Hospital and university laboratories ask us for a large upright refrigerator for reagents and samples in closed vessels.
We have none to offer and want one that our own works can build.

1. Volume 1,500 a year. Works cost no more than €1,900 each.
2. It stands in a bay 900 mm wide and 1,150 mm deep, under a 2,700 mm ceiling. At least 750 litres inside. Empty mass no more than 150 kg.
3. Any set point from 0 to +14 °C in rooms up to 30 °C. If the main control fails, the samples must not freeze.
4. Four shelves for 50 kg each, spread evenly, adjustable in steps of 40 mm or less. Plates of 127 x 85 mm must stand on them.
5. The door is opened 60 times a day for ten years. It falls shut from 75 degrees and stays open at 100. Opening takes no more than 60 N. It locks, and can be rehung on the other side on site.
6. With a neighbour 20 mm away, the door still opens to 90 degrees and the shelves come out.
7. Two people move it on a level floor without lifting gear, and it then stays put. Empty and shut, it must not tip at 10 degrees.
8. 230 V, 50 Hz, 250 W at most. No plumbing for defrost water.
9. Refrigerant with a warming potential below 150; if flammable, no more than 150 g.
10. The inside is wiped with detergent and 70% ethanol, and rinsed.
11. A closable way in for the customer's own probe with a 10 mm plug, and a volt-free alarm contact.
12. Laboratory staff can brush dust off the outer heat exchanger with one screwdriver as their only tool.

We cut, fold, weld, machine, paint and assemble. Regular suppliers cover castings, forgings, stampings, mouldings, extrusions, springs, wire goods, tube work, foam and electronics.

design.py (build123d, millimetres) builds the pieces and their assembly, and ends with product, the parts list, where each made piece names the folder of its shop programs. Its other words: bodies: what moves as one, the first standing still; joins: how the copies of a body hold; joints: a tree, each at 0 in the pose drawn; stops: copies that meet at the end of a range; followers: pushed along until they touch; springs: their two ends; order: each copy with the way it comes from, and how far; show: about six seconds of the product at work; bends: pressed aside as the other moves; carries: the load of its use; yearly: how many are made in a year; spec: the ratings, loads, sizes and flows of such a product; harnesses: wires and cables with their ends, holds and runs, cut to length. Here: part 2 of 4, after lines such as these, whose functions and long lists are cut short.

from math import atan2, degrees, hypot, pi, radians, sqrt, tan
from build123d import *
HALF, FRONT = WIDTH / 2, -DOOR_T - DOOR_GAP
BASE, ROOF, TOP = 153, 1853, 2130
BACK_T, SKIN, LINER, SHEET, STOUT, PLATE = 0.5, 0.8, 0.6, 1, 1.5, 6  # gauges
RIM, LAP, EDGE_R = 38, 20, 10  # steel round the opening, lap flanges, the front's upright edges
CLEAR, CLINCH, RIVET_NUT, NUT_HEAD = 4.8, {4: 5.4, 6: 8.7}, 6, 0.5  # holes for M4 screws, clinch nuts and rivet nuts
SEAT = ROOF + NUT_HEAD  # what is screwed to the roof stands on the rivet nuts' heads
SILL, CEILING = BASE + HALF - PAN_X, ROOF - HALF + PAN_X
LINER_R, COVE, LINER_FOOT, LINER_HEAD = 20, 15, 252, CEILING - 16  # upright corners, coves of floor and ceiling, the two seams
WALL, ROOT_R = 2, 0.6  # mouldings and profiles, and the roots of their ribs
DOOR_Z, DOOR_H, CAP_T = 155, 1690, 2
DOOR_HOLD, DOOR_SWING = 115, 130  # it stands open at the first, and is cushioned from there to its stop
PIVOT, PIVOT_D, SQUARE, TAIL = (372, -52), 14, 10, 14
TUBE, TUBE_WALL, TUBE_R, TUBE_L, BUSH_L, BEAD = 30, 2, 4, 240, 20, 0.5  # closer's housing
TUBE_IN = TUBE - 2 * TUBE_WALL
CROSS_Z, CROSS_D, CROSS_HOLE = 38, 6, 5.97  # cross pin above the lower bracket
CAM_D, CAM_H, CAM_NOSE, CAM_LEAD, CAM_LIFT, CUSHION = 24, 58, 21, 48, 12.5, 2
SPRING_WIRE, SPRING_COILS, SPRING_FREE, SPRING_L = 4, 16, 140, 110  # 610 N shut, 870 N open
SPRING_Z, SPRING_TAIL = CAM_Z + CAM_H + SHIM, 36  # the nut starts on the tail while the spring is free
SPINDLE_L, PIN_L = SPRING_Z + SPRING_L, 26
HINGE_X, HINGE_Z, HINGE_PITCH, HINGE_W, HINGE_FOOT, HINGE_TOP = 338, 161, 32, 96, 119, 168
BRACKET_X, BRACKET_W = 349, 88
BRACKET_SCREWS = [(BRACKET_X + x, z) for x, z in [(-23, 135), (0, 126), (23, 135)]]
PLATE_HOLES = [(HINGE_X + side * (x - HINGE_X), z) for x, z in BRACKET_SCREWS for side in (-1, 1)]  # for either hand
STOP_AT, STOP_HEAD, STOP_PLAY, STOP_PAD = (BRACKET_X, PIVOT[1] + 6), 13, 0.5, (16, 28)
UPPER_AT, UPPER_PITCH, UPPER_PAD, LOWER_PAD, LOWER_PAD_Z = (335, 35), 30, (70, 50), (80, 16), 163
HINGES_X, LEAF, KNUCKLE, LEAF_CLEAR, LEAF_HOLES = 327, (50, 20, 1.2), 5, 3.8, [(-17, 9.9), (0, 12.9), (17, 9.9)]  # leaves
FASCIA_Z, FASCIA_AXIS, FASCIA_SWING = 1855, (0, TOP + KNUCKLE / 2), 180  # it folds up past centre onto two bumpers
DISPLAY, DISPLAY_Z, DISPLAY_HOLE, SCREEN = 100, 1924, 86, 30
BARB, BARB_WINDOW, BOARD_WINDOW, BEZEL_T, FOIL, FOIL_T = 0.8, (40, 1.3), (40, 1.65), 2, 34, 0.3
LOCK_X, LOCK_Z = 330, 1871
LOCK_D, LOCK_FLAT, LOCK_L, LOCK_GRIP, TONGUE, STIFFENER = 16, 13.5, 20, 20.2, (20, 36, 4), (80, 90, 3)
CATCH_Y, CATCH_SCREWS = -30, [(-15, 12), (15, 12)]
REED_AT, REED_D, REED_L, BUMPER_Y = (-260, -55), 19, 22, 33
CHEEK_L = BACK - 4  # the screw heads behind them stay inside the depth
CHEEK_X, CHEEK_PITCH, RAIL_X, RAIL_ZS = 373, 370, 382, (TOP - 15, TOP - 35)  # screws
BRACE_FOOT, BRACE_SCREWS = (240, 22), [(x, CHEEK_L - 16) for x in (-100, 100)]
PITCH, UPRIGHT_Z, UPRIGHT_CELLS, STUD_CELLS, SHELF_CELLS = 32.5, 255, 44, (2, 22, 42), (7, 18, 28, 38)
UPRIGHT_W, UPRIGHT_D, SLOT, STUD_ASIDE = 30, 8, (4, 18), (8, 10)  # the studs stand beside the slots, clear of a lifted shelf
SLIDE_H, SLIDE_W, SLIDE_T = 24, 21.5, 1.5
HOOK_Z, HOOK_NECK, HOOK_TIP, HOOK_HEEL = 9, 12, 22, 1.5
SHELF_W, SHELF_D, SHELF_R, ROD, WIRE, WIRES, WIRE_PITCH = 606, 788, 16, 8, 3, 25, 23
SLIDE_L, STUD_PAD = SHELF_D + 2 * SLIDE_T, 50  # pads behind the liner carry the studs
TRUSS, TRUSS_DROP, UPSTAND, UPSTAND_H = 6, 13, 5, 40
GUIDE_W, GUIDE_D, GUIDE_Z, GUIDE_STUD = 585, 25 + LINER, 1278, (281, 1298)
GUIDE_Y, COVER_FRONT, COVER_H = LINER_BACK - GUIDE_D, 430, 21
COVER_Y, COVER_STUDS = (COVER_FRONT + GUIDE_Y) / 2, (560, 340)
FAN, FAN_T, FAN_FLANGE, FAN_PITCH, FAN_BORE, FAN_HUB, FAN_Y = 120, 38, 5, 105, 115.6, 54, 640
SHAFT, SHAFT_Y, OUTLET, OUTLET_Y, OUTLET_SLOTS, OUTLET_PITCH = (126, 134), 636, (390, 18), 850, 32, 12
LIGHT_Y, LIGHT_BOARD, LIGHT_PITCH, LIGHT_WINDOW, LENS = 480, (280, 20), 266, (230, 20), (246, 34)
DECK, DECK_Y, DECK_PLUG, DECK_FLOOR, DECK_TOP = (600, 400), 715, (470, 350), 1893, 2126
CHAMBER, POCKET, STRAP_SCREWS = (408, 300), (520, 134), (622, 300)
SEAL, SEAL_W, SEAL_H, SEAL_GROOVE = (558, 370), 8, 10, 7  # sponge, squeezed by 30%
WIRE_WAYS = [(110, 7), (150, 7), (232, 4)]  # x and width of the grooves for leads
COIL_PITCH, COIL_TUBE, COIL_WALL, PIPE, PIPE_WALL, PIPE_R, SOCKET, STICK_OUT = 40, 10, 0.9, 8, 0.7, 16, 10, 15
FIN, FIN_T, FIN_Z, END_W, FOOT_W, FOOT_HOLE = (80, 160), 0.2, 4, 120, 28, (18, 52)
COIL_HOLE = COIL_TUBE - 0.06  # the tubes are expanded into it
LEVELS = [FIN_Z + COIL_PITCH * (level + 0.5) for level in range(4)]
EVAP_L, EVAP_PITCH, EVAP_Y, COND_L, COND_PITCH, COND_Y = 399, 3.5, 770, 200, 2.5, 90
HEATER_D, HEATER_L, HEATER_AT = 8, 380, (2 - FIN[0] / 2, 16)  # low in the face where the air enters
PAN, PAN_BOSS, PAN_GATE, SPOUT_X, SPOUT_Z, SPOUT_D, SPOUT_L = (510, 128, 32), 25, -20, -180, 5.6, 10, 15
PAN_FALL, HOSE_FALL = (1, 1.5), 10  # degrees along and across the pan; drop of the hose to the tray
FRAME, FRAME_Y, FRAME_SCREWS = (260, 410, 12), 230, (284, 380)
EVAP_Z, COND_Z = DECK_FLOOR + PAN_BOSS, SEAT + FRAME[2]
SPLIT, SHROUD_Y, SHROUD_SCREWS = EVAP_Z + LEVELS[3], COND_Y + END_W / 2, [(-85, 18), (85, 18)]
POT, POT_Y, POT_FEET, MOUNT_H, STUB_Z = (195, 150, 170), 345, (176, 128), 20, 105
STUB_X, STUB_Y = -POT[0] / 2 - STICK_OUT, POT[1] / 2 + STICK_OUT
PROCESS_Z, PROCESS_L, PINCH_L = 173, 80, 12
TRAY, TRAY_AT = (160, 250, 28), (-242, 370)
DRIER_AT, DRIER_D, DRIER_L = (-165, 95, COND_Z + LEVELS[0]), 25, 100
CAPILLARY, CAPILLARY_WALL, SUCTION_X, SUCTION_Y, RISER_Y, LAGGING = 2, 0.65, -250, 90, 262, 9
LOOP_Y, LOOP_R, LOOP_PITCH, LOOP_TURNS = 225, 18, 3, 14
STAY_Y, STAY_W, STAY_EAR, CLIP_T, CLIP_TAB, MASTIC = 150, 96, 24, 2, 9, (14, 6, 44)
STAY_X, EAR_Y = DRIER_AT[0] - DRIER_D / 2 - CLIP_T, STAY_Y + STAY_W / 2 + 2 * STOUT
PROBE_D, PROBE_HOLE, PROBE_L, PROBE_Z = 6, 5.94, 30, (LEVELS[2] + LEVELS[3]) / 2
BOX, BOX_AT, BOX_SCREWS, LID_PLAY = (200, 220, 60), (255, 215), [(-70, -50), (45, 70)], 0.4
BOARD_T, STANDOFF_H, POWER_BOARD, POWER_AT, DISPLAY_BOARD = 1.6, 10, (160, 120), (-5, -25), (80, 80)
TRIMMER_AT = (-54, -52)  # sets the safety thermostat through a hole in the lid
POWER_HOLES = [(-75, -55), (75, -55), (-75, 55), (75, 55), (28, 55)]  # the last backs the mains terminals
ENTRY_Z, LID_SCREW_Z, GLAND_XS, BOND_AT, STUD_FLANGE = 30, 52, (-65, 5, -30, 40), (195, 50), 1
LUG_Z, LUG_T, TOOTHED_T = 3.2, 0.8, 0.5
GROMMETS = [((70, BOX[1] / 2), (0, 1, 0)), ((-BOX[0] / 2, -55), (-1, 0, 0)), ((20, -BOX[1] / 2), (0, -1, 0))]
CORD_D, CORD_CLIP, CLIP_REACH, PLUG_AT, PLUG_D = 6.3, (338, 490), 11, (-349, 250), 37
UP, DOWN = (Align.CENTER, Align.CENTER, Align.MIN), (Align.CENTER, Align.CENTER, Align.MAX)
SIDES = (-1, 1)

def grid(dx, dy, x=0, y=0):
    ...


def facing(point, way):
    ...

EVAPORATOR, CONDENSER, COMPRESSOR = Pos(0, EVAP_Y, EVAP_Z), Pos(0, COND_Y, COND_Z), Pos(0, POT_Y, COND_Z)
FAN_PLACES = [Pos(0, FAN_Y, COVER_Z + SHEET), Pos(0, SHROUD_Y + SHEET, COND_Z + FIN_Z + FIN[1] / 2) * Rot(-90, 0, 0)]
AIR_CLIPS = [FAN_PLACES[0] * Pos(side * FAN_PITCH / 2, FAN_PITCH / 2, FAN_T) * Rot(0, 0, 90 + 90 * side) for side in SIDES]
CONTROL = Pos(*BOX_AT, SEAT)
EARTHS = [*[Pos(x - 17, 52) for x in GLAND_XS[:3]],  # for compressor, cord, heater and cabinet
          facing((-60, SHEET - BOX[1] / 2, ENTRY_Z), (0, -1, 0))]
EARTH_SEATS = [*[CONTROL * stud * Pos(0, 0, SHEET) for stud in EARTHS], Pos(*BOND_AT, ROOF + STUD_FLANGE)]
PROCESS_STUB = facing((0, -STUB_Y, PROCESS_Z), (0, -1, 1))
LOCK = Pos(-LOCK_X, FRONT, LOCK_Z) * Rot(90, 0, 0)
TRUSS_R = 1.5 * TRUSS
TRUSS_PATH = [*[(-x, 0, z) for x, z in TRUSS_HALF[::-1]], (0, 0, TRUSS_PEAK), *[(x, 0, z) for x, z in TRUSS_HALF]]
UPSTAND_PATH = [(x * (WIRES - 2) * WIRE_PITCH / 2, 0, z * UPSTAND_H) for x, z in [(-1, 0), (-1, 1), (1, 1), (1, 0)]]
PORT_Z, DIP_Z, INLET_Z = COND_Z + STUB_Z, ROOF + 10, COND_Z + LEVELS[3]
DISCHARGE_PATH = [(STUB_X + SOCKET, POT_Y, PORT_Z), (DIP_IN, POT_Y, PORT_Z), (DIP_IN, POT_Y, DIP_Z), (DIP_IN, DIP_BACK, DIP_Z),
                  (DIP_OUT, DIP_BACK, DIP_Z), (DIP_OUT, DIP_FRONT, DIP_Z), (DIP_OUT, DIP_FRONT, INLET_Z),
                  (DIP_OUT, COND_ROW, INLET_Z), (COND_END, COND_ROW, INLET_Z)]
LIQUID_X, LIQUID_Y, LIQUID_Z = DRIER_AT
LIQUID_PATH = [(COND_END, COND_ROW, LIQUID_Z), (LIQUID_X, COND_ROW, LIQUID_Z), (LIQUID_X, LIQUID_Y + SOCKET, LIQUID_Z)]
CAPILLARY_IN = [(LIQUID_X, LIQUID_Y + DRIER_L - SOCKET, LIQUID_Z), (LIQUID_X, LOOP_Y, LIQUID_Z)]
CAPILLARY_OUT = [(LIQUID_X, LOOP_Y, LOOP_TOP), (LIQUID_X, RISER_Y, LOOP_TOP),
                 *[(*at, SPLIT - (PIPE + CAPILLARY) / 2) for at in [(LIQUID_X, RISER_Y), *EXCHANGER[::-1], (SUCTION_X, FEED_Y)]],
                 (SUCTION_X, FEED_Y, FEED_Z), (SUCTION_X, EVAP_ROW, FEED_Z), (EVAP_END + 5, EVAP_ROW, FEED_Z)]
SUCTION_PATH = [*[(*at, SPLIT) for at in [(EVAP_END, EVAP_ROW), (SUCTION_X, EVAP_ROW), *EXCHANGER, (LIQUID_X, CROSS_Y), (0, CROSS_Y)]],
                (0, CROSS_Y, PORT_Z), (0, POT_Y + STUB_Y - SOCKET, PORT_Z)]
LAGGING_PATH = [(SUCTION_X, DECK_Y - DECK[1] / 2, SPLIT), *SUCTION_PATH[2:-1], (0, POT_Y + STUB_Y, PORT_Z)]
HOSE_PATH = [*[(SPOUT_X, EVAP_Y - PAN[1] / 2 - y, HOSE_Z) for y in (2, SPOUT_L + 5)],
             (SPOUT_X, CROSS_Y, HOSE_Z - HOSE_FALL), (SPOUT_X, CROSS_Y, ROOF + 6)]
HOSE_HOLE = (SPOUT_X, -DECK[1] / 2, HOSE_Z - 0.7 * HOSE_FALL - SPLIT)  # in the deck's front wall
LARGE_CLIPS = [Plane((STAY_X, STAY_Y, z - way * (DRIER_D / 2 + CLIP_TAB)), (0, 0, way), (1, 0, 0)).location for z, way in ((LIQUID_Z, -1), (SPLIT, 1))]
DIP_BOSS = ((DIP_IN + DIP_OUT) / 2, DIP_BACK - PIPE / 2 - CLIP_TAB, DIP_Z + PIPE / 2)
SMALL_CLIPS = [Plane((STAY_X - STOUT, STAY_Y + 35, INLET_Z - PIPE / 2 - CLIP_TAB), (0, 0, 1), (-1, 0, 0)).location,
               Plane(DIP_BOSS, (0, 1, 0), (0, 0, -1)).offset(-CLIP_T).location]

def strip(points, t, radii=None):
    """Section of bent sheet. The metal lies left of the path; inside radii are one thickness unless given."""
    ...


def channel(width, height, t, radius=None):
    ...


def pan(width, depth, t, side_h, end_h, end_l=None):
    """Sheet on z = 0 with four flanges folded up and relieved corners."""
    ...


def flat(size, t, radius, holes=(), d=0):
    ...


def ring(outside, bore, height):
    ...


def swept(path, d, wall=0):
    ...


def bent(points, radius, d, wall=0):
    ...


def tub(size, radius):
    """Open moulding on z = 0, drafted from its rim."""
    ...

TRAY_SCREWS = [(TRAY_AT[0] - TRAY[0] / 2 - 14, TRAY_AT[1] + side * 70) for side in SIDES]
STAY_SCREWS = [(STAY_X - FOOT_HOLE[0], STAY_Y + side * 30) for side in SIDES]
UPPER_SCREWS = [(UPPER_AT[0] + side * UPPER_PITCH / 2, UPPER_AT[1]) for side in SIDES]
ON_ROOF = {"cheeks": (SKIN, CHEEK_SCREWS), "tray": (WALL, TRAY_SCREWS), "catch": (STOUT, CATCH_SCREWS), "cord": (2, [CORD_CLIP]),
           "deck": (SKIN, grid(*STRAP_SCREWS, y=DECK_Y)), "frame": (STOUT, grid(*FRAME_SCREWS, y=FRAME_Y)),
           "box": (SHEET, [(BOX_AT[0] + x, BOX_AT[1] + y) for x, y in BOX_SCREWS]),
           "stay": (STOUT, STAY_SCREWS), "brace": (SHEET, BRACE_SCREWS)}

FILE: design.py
# Hinges and closer
def make_hinge_plate():
    """In x and z of the cabinet's front."""
    with BuildPart() as part:
        with Locations((HINGE_X, (HINGE_FOOT + HINGE_TOP) / 2)):
            add(flat((HINGE_W, HINGE_TOP - HINGE_FOOT), PLATE, 3))
        with Locations((HINGE_X, HINGE_Z, PLATE)), GridLocations(HINGE_PITCH, 0, 3, 1):
            CounterSinkHole(2.75, 5.6, counter_sink_angle=90)
        with Locations(*PLATE_HOLES):
            Hole(3)
    return part.part


def make_lower_bracket():
    """About the pivot. It has a nose for each hand; the stop screw's head swings round the nose and meets its horn."""
    middle, back, nose = BRACKET_X - PIVOT[0], -PLATE - PIVOT[1], 22
    stop = Vector(STOP_AT) - PIVOT
    end = degrees(atan2(stop.Y, stop.X) - STOP_PLAY / stop.length) + DOOR_SWING
    with BuildPart() as part:
        with BuildSketch(Plane.YZ.offset(middle)):
            add(strip([(back, HINGE_FOOT - BASE), (back, 0), (-nose, 0)], PLATE))
        extrude(amount=BRACKET_W / 2, both=True)
        with BuildSketch():
            with BuildLine(mode=Mode.PRIVATE) as track:
                CenterArc((0, 0), stop.length, 180, end - 180)
            SlotArc(track.wire(), STOP_HEAD + 2 * STOP_PLAY)
            Rectangle(SQUARE + 0.3, SQUARE + 0.3)
            mirror(about=Plane.YZ.offset(middle))
            SlotCenterPoint((middle, -nose), (middle, stop.Y + 2), STOP_HEAD + 4)
        extrude(amount=PLATE, dir=(0, 0, -1), mode=Mode.SUBTRACT)
        with Locations(*[facing((x - PIVOT[0], back, z - BASE), (0, 1, 0)) for x, z in BRACKET_SCREWS]):
            Hole(3.3, PLATE)
    return part.part


def make_upper_bracket():
    (x, y), (px, py) = UPPER_AT, PIVOT
    with BuildPart() as part:
        with BuildSketch() as plan:
            Polygon((x - 27, y + 18), (x - 27, 0), (px - 14, py - 14), (px + 14, py - 14), (px + 14, py + 14), (x + 27, -5), (x + 27, y + 18), align=None)
            fillet(plan.vertices(), 8)
            with Locations(*UPPER_SCREWS):
                Circle(3.3, mode=Mode.SUBTRACT)
            with Locations(PIVOT):
                Rectangle(SQUARE + 0.3, SQUARE + 0.3, mode=Mode.SUBTRACT)
        extrude(amount=PLATE)
    return part.part


def pivot(length, shank=0):
    """A journal on z = 0, with a square foot and an M8 tail that pass the bracket."""
    with BuildPart() as part:
        Box(SQUARE, SQUARE, PLATE - 0.5, align=DOWN)
        Cylinder(PIVOT_D / 2, PLATE, align=DOWN, mode=Mode.INTERSECT)
        Cylinder(PIVOT_D / 2, length, align=UP)
        Cylinder(4, PLATE - 0.5 + TAIL, align=DOWN)
        Cylinder(4, length + shank, align=UP)
        chamfer(part.edges().group_by(Axis.Z)[0] + part.edges().group_by(Axis.Z)[-1], 1)
    return part.part


def make_upper_pin():
    return pivot(PIN_L)


def make_closer_spindle():
    with BuildPart() as part:
        add(pivot(SPINDLE_L, SPRING_TAIL))
        with Locations(facing((0, 0, CROSS_Z), (0, 1, 0))):
            Hole(CROSS_HOLE / 2)
    return part.part


def cam_ramp(first, last, crest):
    """The room for the cross pin between two angles of the door, under a helix that runs out at the angle crest."""
    inner, outer = PIVOT_D / 2, CAM_D / 2 + 0.5
    start = CAM_LEAD * (crest - last) / 360 - CROSS_D / 2
    edge = [(r, start + CROSS_D / 2 * hypot(1, CAM_LEAD / (2 * pi * r))) for r in (outer, inner)]  # lies along the pin
    with BuildPart() as ramp:
        with BuildSketch(Plane.XZ):
            Polygon((inner, -CAM_H / 2), (outer, -CAM_H / 2), *edge, align=None)
        sweep(path=Edge.make_helix(CAM_LEAD, CAM_LEAD * (last - first) / 360, inner), is_frenet=True)
    return Rot(0, 0, 90 - last) * ramp.part


def make_closer_cam():
    """Its square waist slides in the tube. Each end has closing ramps, lands that hold the door open, and short ramps
    that cushion it before the stop, all greased. It is turned over for a door hung on the left"""
    closing = cam_ramp(-32, 110, 360 * (CAM_LIFT + CUSHION) / CAM_LEAD)
    holding = split(cam_ramp(90, 145, DOOR_HOLD + 360 * CUSHION / CAM_LEAD), Plane.XY.offset(CUSHION), Keep.BOTTOM)
    with BuildPart() as part:
        Cylinder(CAM_D / 2, CAM_NOSE, align=UP)
        with Locations((0, 0, CAM_NOSE)):
            add(flat((TUBE_IN - 0.6, TUBE_IN - 0.6), CAM_H / 2 - CAM_NOSE, 3))
        Hole(PIVOT_D / 2 + 0.25)
        for room in (closing, holding):
            with PolarLocations(0, 2):
                add(room, mode=Mode.SUBTRACT)
        mirror(about=Plane.XY.offset(CAM_H / 2))
    return part.part


def make_closer_spring():
    return ring(CAM_D, CAM_D - 2 * SPRING_WIRE, SPRING_L)


def make_pivot_bush():
    """A flanged sleeve with eight ribs. Four carry a bead without draft, which presses into the square tube from end to end"""
    with BuildPart() as part:
        for width, pairs, over, draft in ((WALL, 4, 0, 0.5), (BEAD, 2, 0.08, 0)):
            with BuildSketch() as plan:
                with PolarLocations(0, pairs, 0, 180):
                    Rectangle(2 * TUBE, width)
                Circle(PIVOT_D / 2 + 0.5 + width)
                fillet(plan.vertices().sort_by_distance((0, 0))[:4 * pairs], WALL / 2)
                RectangleRounded(TUBE_IN + over, TUBE_IN + over, TUBE_R - TUBE_WALL + over / 2, mode=Mode.INTERSECT)
            extrude(amount=BUSH_L, taper=draft)
        with BuildSketch():
            RectangleRounded(TUBE, TUBE, TUBE_R)
        extrude(amount=BASE - DOOR_Z)
        with Locations((0, 0, BUSH_L)):
            Cone(PIVOT_D / 2 + 0.1, PIVOT_D / 2 + 0.3, BUSH_L + DOOR_Z - BASE, align=DOWN, mode=Mode.SUBTRACT)
    return part.part


# Shelves
def make_upright():
    with BuildPart() as part:
        extrude(Rot(0, 0, -90) * channel(UPRIGHT_W, UPRIGHT_D, SHEET), (UPRIGHT_CELLS - 0.5) * PITCH, (0, 0, 1))
        with BuildSketch(Plane.YZ):
            with Locations(*[(0, PITCH * cell) for cell in range(1, UPRIGHT_CELLS)]):
                Rectangle(*SLOT)
            with Locations(*[(side * STUD_ASIDE[0], PITCH * cell + STUD_ASIDE[1]) for side in SIDES for cell in STUD_CELLS]):  # for any corner
                Circle(CLEAR / 2)
        extrude(amount=SHEET, mode=Mode.SUBTRACT)
    return part.part


def slide(rear):
    """A channel, open at the front, with a tab behind the shelf; its top flange keeps a drawn shelf from tilting.
    Each hook is taller than its slot: its tip is tilted in first, and then its heel drops behind the slot's lower edge."""
    t, end, reach = SLIDE_T, SLIDE_L / 2, UPRIGHT_D - 1
    with BuildPart() as part:
        with BuildSketch(Plane.XZ):
            add(strip([(-SLIDE_W, 0), (0, 0), (0, SLIDE_H), (-14, SLIDE_H)], t))
        extrude(amount=SHELF_D / 2 - t, both=True)
        with BuildSketch(Plane.XY.offset(HOOK_Z)):
            add(strip([(reach, end), (-t, end), (-t, -end), (reach, -end)], t))
        extrude(amount=HOOK_NECK)
        with BuildSketch(*[Plane.XZ.offset(side * (end - t / 2)) for side in SIDES]), Locations((0, HOOK_Z)):
            Polygon((t, 0), (3 * t, 0), (3 * t, -HOOK_HEEL), (reach, -HOOK_HEEL), (reach, HOOK_NECK), (4, HOOK_TIP), (t, HOOK_TIP), align=None)
        extrude(amount=t / 2, both=True)
        with BuildSketch(Plane.YZ.offset(-SLIDE_W)):
            add(strip([(0, 0), (rear * (SHELF_D / 2 + t), 0), (rear * (SHELF_D / 2 + t), 10)][::rear], t))
        extrude(amount=SLIDE_W - 4)
    return part.part


def make_left_slide():
    return slide(-1)


def make_right_slide():
    return slide(1)


def make_shelf_frame():
    return swept(RectangleRounded(SHELF_W - ROD, SHELF_D - ROD, SHELF_R).wire(), ROD)


def make_shelf_bar():
    """Square wire, for the rated load"""
    return flat((ROD, ROD), SHELF_W - 2 * ROD, 1)


def make_shelf_wire():
    return ring(WIRE, 0, SHELF_D - 2)


def make_shelf_truss():
    return bent(TRUSS_PATH, TRUSS_R, TRUSS)


def make_shelf_upstand():
    return bent(UPSTAND_PATH, 2 * UPSTAND, UPSTAND)


# Air way and light
def make_air_guide():
    with BuildPart() as part:
        with BuildSketch(Plane.XY.offset(2 * LINER)):
            add(channel(GUIDE_W, GUIDE_D, LINER))
        extrude(amount=CEILING - GUIDE_Z - 2)
        fillet(part.edges().filter_by(Axis.X).group_by(Axis.Z)[-1].group_by(Axis.Y)[-1], COVE)  # the flanges follow the ceiling's cove
        with BuildSketch(Plane.YZ):  # the lower edge is turned away from hands
            add(strip([(0, LAP), (0, 0), (8, 0)], LINER))
        extrude(amount=GUIDE_W / 2 - 2 * LINER, both=True)
        with Locations(*[facing((side * GUIDE_STUD[0], 0, GUIDE_STUD[1] - GUIDE_Z), (0, -1, 0)) for side in SIDES]):
            Hole(CLEAR / 2)
    return part.part


def grille():
    """Slots too narrow for a finger, and the fan's screw holes."""
    with BuildSketch() as holes:
        for y in range(-50, 51, 10):
            with Locations((0, y)):
                SlotOverall(round(sqrt(FAN_BORE ** 2 - 4 * y * y)), 7)
        with Locations(*grid(FAN_PITCH, FAN_PITCH)):
            Circle(CLEAR / 2)
    return holes.sketch


def make_fan_cover():
    with BuildPart() as part:
        add(pan(GUIDE_W, GUIDE_Y - COVER_FRONT, SHEET, COVER_H, COVER_H))
        with BuildSketch():
            with Locations((0, FAN_Y - COVER_Y)):
                add(grille())
            with Locations(*grid(*COVER_STUDS)):
                Circle(CLEAR / 2)
            with Locations((0, LIGHT_Y - COVER_Y)):
                RectangleRounded(*LIGHT_WINDOW, 4)
                with GridLocations(LIGHT_PITCH, 0, 2, 1):
                    Circle(2.1)
        extrude(amount=SHEET, mode=Mode.SUBTRACT)
    return part.part


def make_light_lens():
    return flat(LENS, 1.5, 4)


def make_light_board():
    return flat(LIGHT_BOARD, BOARD_T, 2, [(side * LIGHT_PITCH / 2, 0) for side in SIDES], 3.2)


def make_fan_frame():
    """Air enters at z = 0."""
    with BuildPart() as part:
        with Locations((0, 0, 0), (0, 0, FAN_T - FAN_FLANGE)):
            add(flat((FAN, FAN), FAN_FLANGE, 6, grid(FAN_PITCH, FAN_PITCH), 4.3))
        Cylinder(FAN / 2 - 0.2, FAN_T, align=UP)
        Hole(FAN_BORE / 2)
        with Locations((0, 0, FAN_T)):
            Cylinder(FAN_HUB / 2, 4.5, align=DOWN)
            with PolarLocations(0, 2, 0, 180):
                Box(FAN_BORE + 1, 4.5, 4.5, align=DOWN)
    return part.part


def make_fan_rotor():
    height = FAN_T - 6
    with BuildPart() as part, Locations((0, 0, 1.2 + height / 2)):
        Cylinder(FAN_HUB / 2, height)
        with PolarLocations(38, 5):
            Box(32, 38, 1.5, rotation=(40, 0, 0))
    return part.part


# Deck
DECK_WAYS = [(SUCTION_X, PIPE), *WIRE_WAYS]


def seal_plan(width):
    with BuildSketch() as plan:
        for grow, mode in ((width, Mode.ADD), (-width, Mode.SUBTRACT)):
            RectangleRounded(SEAL[0] + grow, SEAL[1] + grow, 20 + grow / 2, mode=mode)
    return plan.sketch


def deck_seal(ways=()):
    """At its free height, on the joint face z = 0; it wraps round the pipes and leads."""
    with BuildPart() as part:
        extrude(Plane.XY.offset(SEAL_GROOVE) * seal_plan(SEAL_W), -SEAL_H)
        for x, d in ways:
            with BuildSketch(Plane.XZ), Locations((x, -d / 2)):
                SlotOverall(2 * d, d, 90)
            extrude(amount=DECK[1], mode=Mode.SUBTRACT)
    return part.part


def deck_half(height, hollow):
    """From the joint face on z = 0, up or down. Pipes and leads lie in its grooves, in mastic that is left off"""
    with BuildPart() as part:
        with BuildSketch():
            RectangleRounded(*DECK, 15)
        extrude(amount=height, taper=1)
        for size, y in ((CHAMBER, 0), (POCKET, EVAP_Y - DECK_Y)):
            with BuildSketch(Plane((0, y, 0))):
                RectangleRounded(size[0] + 6, size[1] + 6, 8)
            extrude(amount=hollow, taper=1, mode=Mode.SUBTRACT)
        with BuildSketch(Plane.XZ):
            for x, d in DECK_WAYS:
                with Locations((x, 0)):
                    Circle(d / 2)
        extrude(amount=DECK[1], mode=Mode.SUBTRACT)
        extrude(Plane.XY.offset(min(height, 0)) * seal_plan(SEAL_W + 2), SEAL_GROOVE, taper=1, mode=Mode.SUBTRACT)
    return part.part


def capillary_groove():
    """The capillary lies under the suction pipe."""
    with BuildPart() as part:
        with BuildSketch(Plane.XZ), Locations((SUCTION_X, 0)):
            Trapezoid(CAPILLARY + 1.4, PIPE / 2 + CAPILLARY + 0.5, 85, rotation=180, align=(Align.CENTER, Align.MIN))
        extrude(amount=DECK[1])
    return part.part


def make_deck():
    with BuildPart() as part:
        add(deck_half(ROOF - SPLIT, DECK_FLOOR - SPLIT))
        with BuildSketch(Plane.XY.offset(ROOF - SPLIT)):
            RectangleRounded(DECK_PLUG[0] - 5, DECK_PLUG[1] - 5, 4)
        extrude(amount=CEILING + LINER - ROOF, taper=1)
        for size, y in ((SHAFT, SHAFT_Y), (OUTLET, OUTLET_Y)):
            with BuildSketch(Plane((0, y - DECK_Y, DECK_FLOOR - SPLIT))):
                RectangleRounded(size[0] + 4, size[1] + 4, 6)
            extrude(amount=CEILING - DECK_FLOOR, taper=1, mode=Mode.SUBTRACT)
        add(capillary_groove(), mode=Mode.SUBTRACT)
        with BuildSketch(Plane((SPOUT_X, 2 - CHAMBER[1] / 2, DECK_FLOOR - SPLIT))):  # trough for the falling hose
            RectangleRounded(26, 138, 4, align=(Align.CENTER, Align.MIN))
        with BuildSketch(Plane((0, EVAP_Y - DECK_Y + PAN_GATE, DECK_FLOOR - SPLIT))):  # pocket under the drip pan's gate
            Circle(10)
        extrude(amount=-HOSE_FALL, taper=1, mode=Mode.SUBTRACT)
        with Locations(facing(HOSE_HOLE, (0, -1, 0))):
            Hole(SPOUT_D / 2 + 1.5, 55)
    return part.part


def make_deck_lid():
    return deck_half(DECK_TOP - SPLIT, COIL_PITCH / 2 + 1)


def make_deck_cover():
    x, y, height = DECK[0] / 2 + 0.5, DECK[1] / 2, DECK_TOP - SEAT
    with BuildPart() as part:
        with BuildSketch(Plane.XZ):
            add(strip([(-x - LAP, 0), (-x, 0), (-x, height), (x, height), (x, 0), (x + LAP, 0)], SKIN))
        extrude(amount=y - SKIN, both=True)
        with BuildSketch(Plane.YZ):
            add(strip([(-y, height - 50), (-y, height), (y, height), (y, height - 50)], SKIN))
        extrude(amount=x - SKIN, both=True)
        with Locations(*grid(*STRAP_SCREWS)):
            Hole(CLEAR / 2)
    return part.part


def feet(length):
    return grid(length + FIN_T + 2 * FOOT_HOLE[0], 2 * FOOT_HOLE[1])


def under_pan_floor(z):
    """All below a floor that falls from both ends and from the rear to the spout, where it is z high."""
    along, across = [tan(radians(fall)) for fall in PAN_FALL]
    with BuildPart() as part:
        with BuildSketch(Plane.XZ.offset(PAN[1] / 2)) as section, Locations((SPOUT_X, z)):
            Polygon((0, 0), (-PAN[0], PAN[0] * along), (-PAN[0], -PAN[2]), (PAN[0], -PAN[2]), (PAN[0], PAN[0] * along), align=None)
            fillet(section.vertices().sort_by_distance((SPOUT_X, z))[0], 200)
        extrude(amount=2 * PAN[1], dir=(0, 1, across), both=True)
    return part.part


def floor_rim(part, way):
    """The edges between the pan's walls and its floor, which looks up (1) or down (-1)."""
    floor = [edge for face in part.faces() if way * face.normal_at().Z > 0.9 for edge in face.edges()]
    return [edge for edge in floor if floor.count(edge) == 1]


def pan_room(inset, floor, cove=0):
    with BuildPart() as part:
        with BuildSketch(Plane.XY.offset(PAN[2])):
            RectangleRounded(PAN[0] - 2 * inset, PAN[1] - 2 * inset, 4 - inset)
        extrude(amount=-PAN[2], taper=1)
        if floor:
            add(under_pan_floor(floor), mode=Mode.SUBTRACT)
        if cove:
            fillet(floor_rim(part, -1), cove)
    return part.part


def make_drip_pan():
    """It stands level on a skirt. A rib keeps the air from passing under the fins."""
    floor = WALL + 0.1
    with BuildPart() as hollow:
        with BuildSketch(Plane.XY.offset(-WALL)):
            RectangleRounded(PAN[0] - 4.5, PAN[1] - 4.5, 2)
        extrude(amount=PAN[2], taper=1)
        add(under_pan_floor(floor - WALL), mode=Mode.INTERSECT)
        fillet(floor_rim(hollow, 1), WALL / 2)
        with Locations((0, PAN_GATE)):  # stub of the sprue
            Cone(2.2, 1.8, 3 * WALL, align=UP, mode=Mode.SUBTRACT)
    with BuildPart() as room:
        add(pan_room(WALL, floor, WALL / 2))
        with BuildSketch(Plane.YZ.offset(SPOUT_X + 10)):
            Trapezoid(1.8, PAN_BOSS + FIN_Z - 1, 89.4, align=(Align.CENTER, Align.MIN))
        extrude(amount=EVAP_L / 2 - SPOUT_X - 15, mode=Mode.SUBTRACT)
        with BuildSketch(Plane.XY.offset(PAN_BOSS)), Locations(*feet(EVAP_L)):
            Circle(4.5)
            Circle(1.7, mode=Mode.SUBTRACT)
        extrude(amount=-PAN_BOSS, taper=-0.5, mode=Mode.SUBTRACT)
    with BuildPart() as part:
        add(pan_room(0, 0))
        add([hollow.part, room.part], mode=Mode.SUBTRACT)
        with Locations(facing((SPOUT_X, -PAN[1] / 2 - SPOUT_L, SPOUT_Z), (0, -1, 0))):
            Cone(SPOUT_D / 2 + 0.4, SPOUT_D / 2 + 0.2, SPOUT_L + 1, align=DOWN)  # stretches the hose
            Cone(3.4, 3.7, SPOUT_L + 4, align=DOWN, mode=Mode.SUBTRACT)
    return part.part


def make_drain_hose():
    return bent(HOSE_PATH, 30, SPOUT_D + 3, 1.5)


def make_condensate_tray():
    with BuildPart() as part:
        add(tub(TRAY, 12))
        with Locations(*[Vector(*at, NUT_HEAD) - TRAY_AT for at in TRAY_SCREWS]):
            add(flat((32, 20), WALL, 1, [(0, 0)], CLEAR))
        with Locations(Vector(DIP_BOSS) - (*TRAY_AT, ROOF)):  # carries the hot loop's clip
            Cone(4.7, 4.5, DIP_BOSS[2] - ROOF, align=DOWN)
            Cone(1.58, 1.7, DIP_BOSS[2] - ROOF - WALL, align=DOWN, mode=Mode.SUBTRACT)
    return part.part


# Refrigerant circuit: coils lie along x about their middle, feet on z = 0
TUBE_HOLES = [(side * COIL_PITCH / 2, z) for z in LEVELS for side in SIDES]


def coil_holes(probe):
    with BuildSketch() as holes:
        with Locations(*TUBE_HOLES):
            Circle(COIL_HOLE / 2)
        with Locations((0, PROBE_Z)):
            Circle(probe / 2)
    return holes.sketch


def fin_outline(heated):
    with BuildSketch() as outline:
        with Locations((0, FIN_Z + FIN[1] / 2)):
            Rectangle(*FIN)
        if heated:
            with Locations(HEATER_AT):
                Circle(HEATER_D / 2, mode=Mode.SUBTRACT)
    return outline.sketch


def fin_pack(length, pitch, heated):
    """Plates stacked along z, spaced by the drawn collars that sheathe the tubes."""
    plate = extrude(fin_outline(heated), FIN_T)
    with BuildPart() as part:
        with Locations(*TUBE_HOLES):
            Cylinder(COIL_HOLE / 2 + FIN_T, length + FIN_T, align=UP)
        with Locations(*[(0, 0, k * pitch) for k in range(round(length / pitch) + 1)]):
            add(plate)
        extrude(coil_holes(PROBE_HOLE), length + FIN_T, mode=Mode.SUBTRACT)
    return part.part


def make_evaporator_fins():
    return fin_pack(EVAP_L, EVAP_PITCH, heated=True)


def make_condenser_fins():
    return fin_pack(COND_L, COND_PITCH, heated=False)


def make_coil_end_plate():
    with BuildPart() as part:
        with BuildSketch(Plane.XZ):
            add(strip([(0, FIN_Z + FIN[1]), (0, 0), (FOOT_W, 0)], STOUT))
        extrude(amount=END_W / 2, both=True)
        extrude(Plane.YZ * coil_holes(PROBE_D + 1), STOUT, mode=Mode.SUBTRACT)
        with Locations(*[(FOOT_HOLE[0], side * FOOT_HOLE[1]) for side in SIDES]):
            Hole(CLEAR / 2)
    return part.part


def u_path(leg):
    """From the open ends at x = 0 round a half circle that starts at x = leg."""
    r = COIL_PITCH / 2
    with BuildLine() as path:
        Line((0, -r), (leg, -r))
        ThreePointArc((leg, -r), (leg + r, 0), (leg, r))
        Line((leg, r), (0, r))
    return path.wire()


def make_evaporator_hairpin():
    return swept(u_path(EVAP_L + 2 * STICK_OUT), COIL_TUBE, COIL_WALL)


def make_condenser_hairpin():
    return swept(u_path(COND_L + 2 * STICK_OUT), COIL_TUBE, COIL_WALL)


def make_return_bend():
    return swept(u_path(2 * PIPE), PIPE, PIPE_WALL)


def make_reducer():
    return ring(PIPE, CAPILLARY + 0.2, SOCKET + 4)


def make_discharge_pipe():
    return bent(DISCHARGE_PATH, PIPE_R, PIPE, PIPE_WALL)


def make_liquid_pipe():
    return bent(LIQUID_PATH, PIPE_R, PIPE, PIPE_WALL)


def make_suction_pipe():
    return bent(SUCTION_PATH, PIPE_R, PIPE, PIPE_WALL)


def make_suction_lagging():
    """It closes round pipe and capillary; the capillary enters through its seam."""
    path = FilletPolyline(*LAGGING_PATH, radius=PIPE_R).wire()
    with BuildPart() as part:
        with BuildSketch(Plane(path @ 0, (0, 0, -1), path % 0)):
            Circle(PIPE / 2 + LAGGING)
            Circle(PIPE / 2, mode=Mode.SUBTRACT)
            Rectangle(PIPE / 2 + CAPILLARY, CAPILLARY + 0.4, align=(Align.MIN, Align.CENTER), mode=Mode.SUBTRACT)
        sweep(path=path)
        with Locations((LIQUID_X, RISER_Y - PIPE_R / 2, SPLIT)):
            Box(CAPILLARY + 0.2, PIPE_R, PIPE_R, align=DOWN, mode=Mode.SUBTRACT)
    return part.part


def make_capillary():
    with BuildLine() as path:
        Line(*CAPILLARY_IN)
        for turn in range(LOOP_TURNS):
            Helix(LOOP_PITCH, LOOP_PITCH, LOOP_R, (LIQUID_X - LOOP_R, LOOP_Y, LIQUID_Z + turn * LOOP_PITCH))
        FilletPolyline(*CAPILLARY_OUT, radius=PIPE_R)
    return swept(path.wire(), CAPILLARY, CAPILLARY_WALL)


def make_process_tube():
    """The circuit is evacuated and charged through it; then it is pinched and brazed shut."""
    neck, wide = PROCESS_L - PINCH_L, pi * (PIPE - PIPE_WALL) / 2 + PIPE_WALL
    with BuildPart() as part:
        with BuildSketch(Plane.XY.offset(neck)):
            SlotOverall(wide, 2 * PIPE_WALL)
        extrude(amount=PINCH_L)
        for d, pinch, mode in ((PIPE, (wide, 2 * PIPE_WALL), Mode.ADD), (PIPE - 2 * PIPE_WALL, (wide - 2 * PIPE_WALL, 0.1), Mode.SUBTRACT)):
            with BuildSketch(Plane.XY.offset(neck - 1.2 * PIPE)):
                Circle(d / 2)
            with BuildSketch(Plane.XY.offset(neck)):
                SlotOverall(*pinch)
            loft(mode=mode)
            Cylinder(d / 2, neck - 1.2 * PIPE, align=UP, mode=mode)
    return part.part


def make_filter_drier():
    r, inlet, outlet = DRIER_D / 2, PIPE / 2 + 0.1, CAPILLARY / 2 + 0.1
    inside = [(inlet, 0), (inlet, SOCKET + 2), (r - 1, 22), (r - 1, DRIER_L - 22), (outlet, DRIER_L - SOCKET), (outlet, DRIER_L)]
    with BuildPart() as part:
        with BuildSketch(Plane.XZ):
            Polygon(*[(x + 1, z) for x, z in inside], *inside[::-1], align=None)
        revolve()
    return part.part


def make_compressor():
    a, b, height = POT[0] / 2, POT[1] / 2, POT[2]
    stubs = [facing((STUB_X, 0, STUB_Z), (-1, 0, 0)), facing((0, STUB_Y, STUB_Z), (0, 1, 0)), PROCESS_STUB]
    with BuildPart() as part:
        with BuildSketch(Plane.XY.offset(MOUNT_H - 6)):
            Ellipse(a, b)
        extrude(amount=height)
        fillet(part.edges().filter_by(GeomType.ELLIPSE), 30)
        with BuildSketch(Plane.XY.offset(height / 2)):  # the weld between the two shells
            Ellipse(a + 3, b + 3)
        extrude(amount=5)
        with Locations((0, 0, MOUNT_H - 8)):
            add(flat([s + 28 for s in POT_FEET], 3, 14, grid(*POT_FEET), 16))
        with Locations((a + 10, 0, STUB_Z + 20)):  # terminal box with start relay and overload
            Box(40, 60, 55)
        with Locations(*stubs):
            Cylinder(COIL_TUBE / 2, 2 * STICK_OUT, align=DOWN)
            Hole(COIL_TUBE / 2 - COIL_WALL, a + STICK_OUT + 5)
    return part.part


def make_compressor_mount():
    with BuildPart() as part:
        add(ring(24, 9, MOUNT_H))
        with Locations((0, 0, MOUNT_H - 8)):
            add(ring(25, 16, 3), mode=Mode.SUBTRACT)
    return part.part


def make_unit_frame():
    x, z = FRAME[0] / 2, FRAME[2] - STOUT
    with BuildPart() as part:
        with BuildSketch(Plane.XZ.offset(-FRAME_Y)):
            add(strip([(-x - 22, 0), (-x, 0), (-x, z), (x, z), (x, 0), (x + 22, 0)], STOUT))
        extrude(amount=FRAME[1] / 2, both=True)
        with Locations(*grid(*FRAME_SCREWS, y=FRAME_Y)):
            Hole(CLEAR / 2)
        with Locations(*grid(*POT_FEET, y=POT_Y)):
            Hole(CLINCH[6] / 2)
        with Locations(*[(x, y + COND_Y) for x, y in feet(COND_L)], *[(x, y + SHROUD_Y) for x, y in SHROUD_SCREWS]):
            Hole(CLINCH[4] / 2)
    return part.part


def make_pipe_stay():
    """Carries the clips of drier, suction and discharge pipes, and on its ear the capillary's coil."""
    with BuildPart() as part:
        with BuildSketch(Plane.XZ.offset(-STAY_Y)):
            add(strip([(STAY_X - FOOT_W, SEAT), (STAY_X, SEAT), (STAY_X, SPLIT)], STOUT))
        extrude(amount=STAY_W / 2, both=True)
        with BuildSketch(Plane.XY.offset(SEAT + 4 * STOUT)):
            add(strip([(STAY_X, STAY_Y), (STAY_X, EAR_Y), (STAY_X - STAY_EAR, EAR_Y)], STOUT))
        extrude(amount=INLET_Z - SEAT - 35)
        with Locations(*[(*at, SEAT) for at in STAY_SCREWS]):
            Hole(CLEAR / 2)
        with Locations(*LARGE_CLIPS, SMALL_CLIPS[0]):
            Hole(CLINCH[4] / 2, STOUT)
    return part.part

def make_fan_shroud():
    top = FIN_Z + FIN[1]
    with BuildPart() as part:
        with BuildSketch(Plane.YZ):
            add(strip([(-(FIN[0] + END_W) / 2, top), (0, top), (0, 0), (FOOT_W, 0)], SHEET))
        extrude(amount=COND_L / 2 - 0.5, both=True)
        with BuildSketch(Plane.XZ), Locations((0, FIN_Z + FIN[1] / 2)):
            Circle(FAN_BORE / 2)
            with Locations(*grid(FAN_PITCH, FAN_PITCH)):
                Circle(CLEAR / 2)
        extrude(amount=-SHEET, mode=Mode.SUBTRACT)
        with Locations(*SHROUD_SCREWS):
            Hole(CLEAR / 2)
    return part.part


def make_fan_guard():
    with BuildPart() as part:
        add(flat((FAN, FAN), SHEET, 6))
        extrude(grille(), SHEET, mode=Mode.SUBTRACT)
    return part.part


# Control box
def make_control_box():
    with BuildPart() as part:
        add(pan(*BOX[:2], SHEET, BOX[2], BOX[2] - SHEET))
        with Locations(*BOX_SCREWS):
            Hole(CLEAR / 2)
        with Locations(POWER_AT), Locations(*POWER_HOLES):
            Hole(2.1)
        with Locations(*EARTHS):
            Cylinder(2, SHEET, align=UP, mode=Mode.SUBTRACT)
        with Locations(*[facing((x, BOX[1] / 2, ENTRY_Z), (0, 1, 0)) for x in GLAND_XS]):
            Hole(6.1, SHEET)
        with Locations(*[facing((*at, ENTRY_Z), way) for at, way in GROMMETS]):
            Hole(7, SHEET)
        with Locations(facing((0, 0, LID_SCREW_Z), (0, 1, 0))):
            Hole(CLINCH[4] / 2)
    return part.part


def make_control_lid():
    """Lies on the side walls of the box."""
    with BuildPart() as part:
        add(pan(BOX[0] + 4 * SHEET, BOX[1] + 2 * (SHEET + LID_PLAY), SHEET, 12, 17))
        with Locations(facing((0, 0, BOX[2] + SHEET - LID_SCREW_Z), (0, 1, 0))):
            Hole(CLEAR / 2)
        with Locations(Rot(180, 0, 0) * Pos(*POWER_AT) * Pos(*TRIMMER_AT)):
            Hole(4)
    return part.part


def make_power_board():
    return flat(POWER_BOARD, BOARD_T, 2, POWER_HOLES, 3.2)


# Fascia
def make_cheek():
    """Side of the machine space: the left one, and turned about z the right one"""
    height, y = TOP - SEAT, CHEEK_L / 2
    with BuildPart() as part:
        with BuildSketch(Plane.XY.offset(2 * SKIN)):
            add(strip([(LAP, y), (0, y), (0, -y), (LAP, -y)], SKIN))
        extrude(amount=height - 4 * SKIN)
        with BuildSketch(Plane.XZ):
            add(strip([(10, height), (0, height), (0, 0), (FOOT_W, 0)], SKIN))
        extrude(amount=y - 50, both=True)
        with Locations((HALF - CHEEK_X, 0)), GridLocations(0, CHEEK_PITCH, 1, 3):
            Hole(CLEAR / 2)
        with Locations(*[facing((HALF - RAIL_X, 0, z - SEAT), (0, 1, 0)) for z in RAIL_ZS]):
            Hole(CLEAR / 2)
    return part.part


def leaf_screws(side):
    return [(s * HINGES_X + x, side * y) for s in SIDES for x, y in LEAF_HOLES]


def make_top_rail():
    with BuildPart() as part:
        with BuildSketch(Plane.YZ):
            add(strip([(45, -15), (45, 0), (SKIN, 0), (SKIN, -45)], STOUT))
        extrude(amount=HALF - 2, both=True)
        with Locations(*leaf_screws(1)):
            Hole(LEAF_CLEAR / 2)
        with Locations(*[facing((side * RAIL_X, 0, z - TOP), (0, -1, 0)) for side in SIDES for z in RAIL_ZS]):
            Hole(CLINCH[4] / 2, 3)
    return part.part


def make_rear_brace():
    """Ties the cheeks' rear returns to each other and to the roof; the cord leaves under its slanted ends"""
    height, x = TOP - SEAT, HALF - 2
    with BuildPart() as part:
        with BuildSketch(Plane.YZ):
            add(strip([(-BRACE_FOOT[1], 0), (0, 0), (0, height), (-8, height)], SHEET))
        extrude(amount=x, both=True)
        with BuildSketch(Plane.XZ):
            Polygon((BRACE_FOOT[0] / 2, 0), (x, 0), (x, height - 50), (BRACE_FOOT[0] / 2, LAP), align=None)
            mirror(about=Plane.YZ)
        extrude(amount=FOOT_W, both=True, mode=Mode.SUBTRACT)
        with Locations(*[facing((side * RAIL_X, 0, z - SEAT), (0, 1, 0)) for side in SIDES for z in RAIL_ZS]):
            Hole(CLINCH[4] / 2, SHEET)
        with Locations((0, SKIN - CHEEK_L, SHEET)), Locations(*BRACE_SCREWS):
            Hole(CLEAR / 2, SHEET)
    return part.part


def lock_outline(play):
    with BuildSketch() as outline:
        Circle((LOCK_D + play) / 2)
        Rectangle(LOCK_FLAT + play, 2 * LOCK_D, mode=Mode.INTERSECT)
    return outline.sketch


def make_fascia():
    middle = (FASCIA_Z + TOP) / 2
    with BuildPart() as part:
        with BuildSketch(Plane.XY.offset(middle)):
            add(strip([(-HALF, -1), (-HALF, FRONT), (HALF, FRONT), (HALF, -1)], SHEET, [EDGE_R] * 2))
        extrude(amount=TOP - middle - 2 * SHEET, both=True)
        with BuildSketch(Plane.YZ):
            add(strip([(-KNUCKLE / 2, TOP), (FRONT, TOP), (FRONT, middle)], SHEET))
        extrude(amount=HALF - EDGE_R - SHEET, both=True)
        with BuildSketch(Plane.YZ):  # the lower flange ends short of the lock and the door's hinge
            add(strip([(FRONT, middle), (FRONT, FASCIA_Z), (CATCH_Y + 12, FASCIA_Z)], SHEET))
        extrude(amount=LOCK_X - 20, both=True)
        with BuildSketch(Plane.XZ.offset(-FRONT)):
            with Locations((0, DISPLAY_Z)):
                RectangleRounded(DISPLAY_HOLE, DISPLAY_HOLE, 2)
            with Locations((-LOCK_X, LOCK_Z), (LOCK_X, LOCK_Z)):
                add(lock_outline(0.4))
        extrude(amount=-SHEET, mode=Mode.SUBTRACT)
        with Locations(*[(*at, TOP) for at in leaf_screws(-1)]):
            Hole(LEAF_CLEAR / 2, SHEET)
        with BuildSketch(Plane.XY.offset(FASCIA_Z)):
            with Locations((0, CATCH_Y)):
                Circle(CLINCH[4] / 2)
            with Locations(*[(side * REED_AT[0], REED_AT[1]) for side in SIDES]):  # the switch goes on the side of the grip
                Circle(REED_D / 2 + 0.1)
        extrude(amount=SHEET, mode=Mode.SUBTRACT)
    return part.part


def make_fascia_catch():
    with BuildPart() as part:
        with BuildSketch() as plan:
            Polygon((-8, CATCH_Y - 8), (8, CATCH_Y - 8), (8, 2), (24, 2), (24, 22), (-24, 22), (-24, 2), (-8, 2), align=None)
            fillet(plan.vertices(), 3)
            with Locations((0, CATCH_Y), *CATCH_SCREWS):
                Circle(CLEAR / 2, mode=Mode.SUBTRACT)
        extrude(amount=STOUT)
    return part.part


def hinge_leaf(side):
    """Its back lies on z = 0, the pin along y. The fixed leaf (side -1) has the outer knuckles and the pin."""
    length, width, t = LEAF
    with BuildPart() as part:
        with BuildSketch(Plane.XZ):
            with Locations((0, KNUCKLE / 2)):
                Circle(KNUCKLE / 2)
            with Locations((side * width / 2, t / 2)):
                Rectangle(width, t)
        extrude(amount=length / 2, both=True)
        with Locations((0, 0, KNUCKLE / 2)):
            with GridLocations(0, 2 * length / 5, 1, 2 if side < 0 else 3):
                Box(KNUCKLE + 0.4, length / 5 + 0.15, KNUCKLE + 1, mode=Mode.SUBTRACT)
            Cylinder(1.3 if side < 0 else 1.33, length, rotation=(90, 0, 0), mode=Mode.ADD if side < 0 else Mode.SUBTRACT)
        with Locations(*[(side * x, y, t) for y, x in LEAF_HOLES]):
            CounterSinkHole(1.65, 2.85, counter_sink_angle=90)
    return part.part


def make_display_bezel():
    """z points into the fascia. Two barbs catch behind the sheet, and two more over the board; a window under each lets the rim spring."""
    rim, depth = DISPLAY_HOLE - 0.8, 8
    barbs = [(Plane.XZ, DISPLAY_HOLE / 2 + BARB, BARB_WINDOW), (Plane.YZ, DISPLAY_BOARD[1] / 2 - BARB, BOARD_WINDOW)]
    with BuildPart() as part:
        with BuildSketch():
            RectangleRounded(rim, rim, 3)
        extrude(amount=depth, taper=0.6)
        with BuildSketch(Plane.XY.offset(depth)):
            RectangleRounded(rim - 3, rim - 3, 1.5)
        extrude(amount=-depth, taper=0.6, mode=Mode.SUBTRACT)
        with BuildSketch():
            RectangleRounded(DISPLAY, DISPLAY, 1)
        extrude(amount=-BEZEL_T)
        fillet([edge for edge in part.edges().group_by(Axis.Z)[2] if max(map(abs, edge.center())) < DISPLAY_HOLE / 2], ROOT_R)
        for plane, tip, (span, catch) in barbs:
            with Locations(plane), Locations((0, catch / 2)):
                Box(DISPLAY, catch, span, mode=Mode.SUBTRACT)
            with BuildSketch(plane):
                Polygon((rim / 2 - 1, catch), (tip, catch), (tip, catch + 0.7), (rim / 2 - 1, depth), align=None)
                mirror(about=Plane.YZ)
            extrude(amount=6, both=True)
        Box(SCREEN + 0.4, SCREEN + 0.4, BEZEL_T, align=DOWN, mode=Mode.SUBTRACT)
        with Locations((0, 0, -BEZEL_T)):
            add(flat((FOIL + 0.3, FOIL + 0.3), FOIL_T, 1), mode=Mode.SUBTRACT)
    return part.part


def make_display_foil():
    """A flush window that seals the gap round the screen."""
    return flat((FOIL, FOIL), FOIL_T, 1)


def make_display_board():
    return flat(DISPLAY_BOARD, BOARD_T, 2)


def make_lock_barrel():
    with BuildPart() as part:
        extrude(lock_outline(0), -LOCK_L)
        Cone(9.5, 8.5, 2, align=UP)
        Hole(5.55)
    return part.part


def make_lock_plug():
    with BuildPart() as part:
        with Locations((0, 0, 2)):
            Cylinder(5.5, LOCK_GRIP + 2, align=DOWN)
            Box(6, 6, LOCK_L + 4, align=DOWN)
            Box(2.3, 6.8, 15, align=DOWN, mode=Mode.SUBTRACT)  # keyway
        with Locations((0, 0, -LOCK_L - 2)):
            Cylinder(2, 8, align=UP, mode=Mode.SUBTRACT)
    return part.part


def make_lock_tongue():
    width, reach, t = TONGUE
    with BuildPart() as part:
        with BuildSketch():
            with Locations((0, width / 4 - reach / 2)):
                RectangleRounded(width, reach + width / 2, 6)
            Rectangle(6.3, 6.3, mode=Mode.SUBTRACT)
        extrude(amount=t)
    return part.part


def make_lock_stiffener():
    """Leads a pull on the locked door into the fascia's lower flange."""
    with BuildPart() as part:
        with BuildSketch():
            with Locations((-20, FASCIA_Z + 3 - LOCK_Z)):
                RectangleRounded(*STIFFENER[:2], 5, align=Align.MIN)
            add(lock_outline(0.4), mode=Mode.SUBTRACT)
        extrude(amount=STIFFENER[2])
    return part.part


def door_contact(sheet):
    """Switch or magnet: a barbed barrel, wide enough to keep the steel sheet out of the field."""
    with BuildPart() as part:
        Cylinder(REED_D / 2 + 1.5, 1, align=DOWN)
        Cylinder(REED_D / 2, REED_L, align=UP)
        with Locations((0, 0, sheet)):
            Cone(REED_D / 2 + 0.5, REED_D / 2 - 0.5, 4, align=UP)
    return part.part


def make_blanking_cap():
    with BuildPart() as part:
        extrude(lock_outline(0), -6 - STIFFENER[2])
        Cone(11.5, 10.5, 1.5, align=UP)
        with Locations((0, 0, -SHEET - STIFFENER[2])):
            Cone(LOCK_FLAT / 2 - 0.5, LOCK_FLAT / 2 + 0.5, 4, align=DOWN)
        Cylinder(LOCK_FLAT / 2 - 1, 6 + STIFFENER[2], align=DOWN, mode=Mode.SUBTRACT)
    return part.part


# Small bought parts
def screw(d, length, head, height, dome, key=0):
    """A round head with a hexagon socket, or a cross recess."""
    with BuildPart() as part:
        Cylinder(head / 2, height, align=UP)
        fillet(part.edges().sort_by(Axis.Z)[-1], dome)
        Cylinder(d / 2, length, align=DOWN)
        with BuildSketch(Plane.XY.offset(height)):
            if key:
                RegularPolygon(key / 2, 6, major_radius=False)
            else:
                with PolarLocations(0, 2, 0, 180):
                    Rectangle(d, d / 4)
        extrude(amount=-0.6 * height, mode=Mode.SUBTRACT)
    return part.part


def nut(d, flats, height, nylon=0):
    with BuildPart() as part:
        with BuildSketch():
            RegularPolygon(flats / 2, 6, major_radius=False)
        extrude(amount=height)
        if nylon:
            with Locations((0, 0, height)):
                Cone(0.47 * flats, 0.4 * flats, nylon, align=UP)
        Hole(d / 2)
    return part.part


def hex_bolt(length):
    with BuildPart() as part:
        add(nut(8, 13, 5.3), rotation=(0, 0, 30))
        with Locations((0, 0, 5.3)):
            Cylinder(4, length + 5.3, align=DOWN)
    return part.part


def sunk_screw(d, length, head, key):
    with BuildPart() as part:
        Cone(d / 2, head / 2, (head - d) / 2, align=DOWN)
        Cylinder(d / 2, length, align=DOWN)
        with BuildSketch():
            RegularPolygon(key / 2, 6, major_radius=False)
        extrude(amount=-0.4 * d, mode=Mode.SUBTRACT)
    return part.part


def make_knurled_nut():
    with BuildPart() as part:
        add(ring(8, 4, 5.2))
        with Locations((0, 0, 5.2)):
            add(ring(16, 4, 4))
    return part.part


def clinch_nut(d, body, height):
    with BuildPart() as part:
        Cylinder(body / 2, height, align=UP)
        Cylinder(CLINCH[d] / 2, 0.9, align=DOWN)
        Hole(d / 2)
    return part.part


def make_roof_nut():
    """A rivet nut as it is sold; setting swells its knurl into the hole and folds a collar out below"""
    with BuildPart() as part:
        Cylinder(2.95, 10, align=DOWN)
        with Locations((0, 0, -0.6)), PolarLocations(2.95, 24):
            Box(0.3, 0.35, 10, align=DOWN, mode=Mode.SUBTRACT)
        Cylinder(3.45, NUT_HEAD, align=UP)
        with Locations((0, 0, NUT_HEAD)):
            CounterBoreHole(2, 2.35, 6)
    return part.part


def make_bond_stud():
    with BuildPart() as part:
        Cylinder(2, 10, align=UP)
        Cylinder(2.75, STUD_FLANGE, align=DOWN)
    return part.part


def make_cable_gland():
    with BuildPart() as part:
        Cylinder(6, 8, align=DOWN)
        Cylinder(6, 22, align=UP)
        add(nut(10, 15, 3.5))
        with Locations((0, 0, 5.5)):
            add(nut(10, 15, 12))
        Hole(CORD_D / 2)
    return part.part


def make_grommet():
    with BuildPart() as part:
        Cylinder(8.5, 6)
        fillet(part.edges().filter_by(GeomType.CIRCLE), 1.5)
        Cylinder(10, SHEET, mode=Mode.SUBTRACT)
        Cylinder(7, SHEET)
        Hole(5)
    return part.part


def p_clip(d, wall, reach):
    with BuildPart() as part:
        with BuildSketch(Plane.XZ):
            Polygon((-5, 0), (reach, 0), (reach, CLIP_T), (-5, CLIP_T), align=None)
            with Locations((reach, d / 2 + wall)):
                Circle(d / 2 + wall)
                Circle(d / 2, mode=Mode.SUBTRACT)
        extrude(amount=5, both=True)
        Hole(2.2)
    return part.part


def make_tie_mount():
    with BuildPart() as part:
        Box(19, 19, 1.5, align=UP)
        Box(7, 9, 5, align=UP)
        with Locations((0, 0, 1.5)):
            Box(7, 5, 2, align=UP, mode=Mode.SUBTRACT)
    return part.part


def make_mains_plug():
    """CEE 7/7: pins 4.8 x 19, 19 apart. The cord enters at z = 0."""
    with BuildPart() as part:
        with BuildSketch(Plane.XZ):
            Polygon((0, 0), (5, 0), (7, 22), (PLUG_D / 2, 38), (PLUG_D / 2, 60), (0, 60), align=None)
        revolve()
        with Locations((0, 0, 60)), GridLocations(19, 0, 2, 1):
            Cylinder(2.4, 19, align=UP)
    return part.part


def feet_screws(coil, length):
    return [coil * Pos(*at, STOUT) for at in feet(length)]


COILS = [(EVAPORATOR, EVAP_L), (CONDENSER, COND_L)]
FIXINGS = {  # screws with their nuts, by what they hold: the stack between the two, and the places of the heads
    "Roof": {use: (stack, [Pos(*at, SEAT + stack) for at in points]) for use, (stack, points) in ON_ROOF.items()},
    "Fan": {**{use: (SHEET + FAN_FLANGE, [fan * facing((*at, -SHEET), (0, 0, -1)) for at in grid(FAN_PITCH, FAN_PITCH)])
               for use, fan in zip(("inner fan", "outer fan"), FAN_PLACES)},
            "guard": (SHEET + FAN_FLANGE, [FAN_PLACES[1] * Pos(*at, FAN_T + SHEET) for at in grid(FAN_PITCH, FAN_PITCH)]),
            "probes": (CLIP_T + FAN_FLANGE, [clip * Pos(0, 0, CLIP_T) for clip in AIR_CLIPS])},
    "Sheet": {"condenser": (2 * STOUT, feet_screws(*COILS[1])),
              "shroud": (SHEET + STOUT, [Pos(x, SHROUD_Y + y, COND_Z + SHEET) for x, y in SHROUD_SCREWS]),
              "lid": (2 * SHEET + LID_PLAY, [CONTROL * facing((0, side * (BOX[1] / 2 + SHEET + LID_PLAY), LID_SCREW_Z), (0, side, 0)) for side in SIDES]),
              "rail": (SKIN + STOUT, [facing((side * RAIL_X, 0, z), (0, -1, 0)) for side in SIDES for z in RAIL_ZS]),
              "rear": (SKIN + SHEET, [facing((side * RAIL_X, CHEEK_L, z), (0, 1, 0)) for side in SIDES for z in RAIL_ZS]),
              "clips": (CLIP_T + STOUT, [clip * Pos(0, 0, CLIP_T) for clip in [*LARGE_CLIPS, SMALL_CLIPS[0]]])},
    "Leaf": {use: (LEAF[2] + t, [Pos(*at, TOP + LEAF[2]) for at in leaf_screws(side)]) for use, t, side in (("hinges", STOUT, 1), ("fascia", SHEET, -1))},
}
HEADS = {kind: [head for _, heads in uses.values() for head in heads] for kind, uses in FIXINGS.items()}
NUTS = {kind: [head * facing((0, 0, -stack), (0, 0, -1)) for stack, heads in uses.values() for head in heads] for kind, uses in FIXINGS.items()}
TONGUE_BACK = LOCK * facing((0, 0, -LOCK_GRIP - TONGUE[2]), (0, 0, -1))
LUGS = [seat * Pos(0, 0, LUG_Z) for seat in EARTH_SEATS]
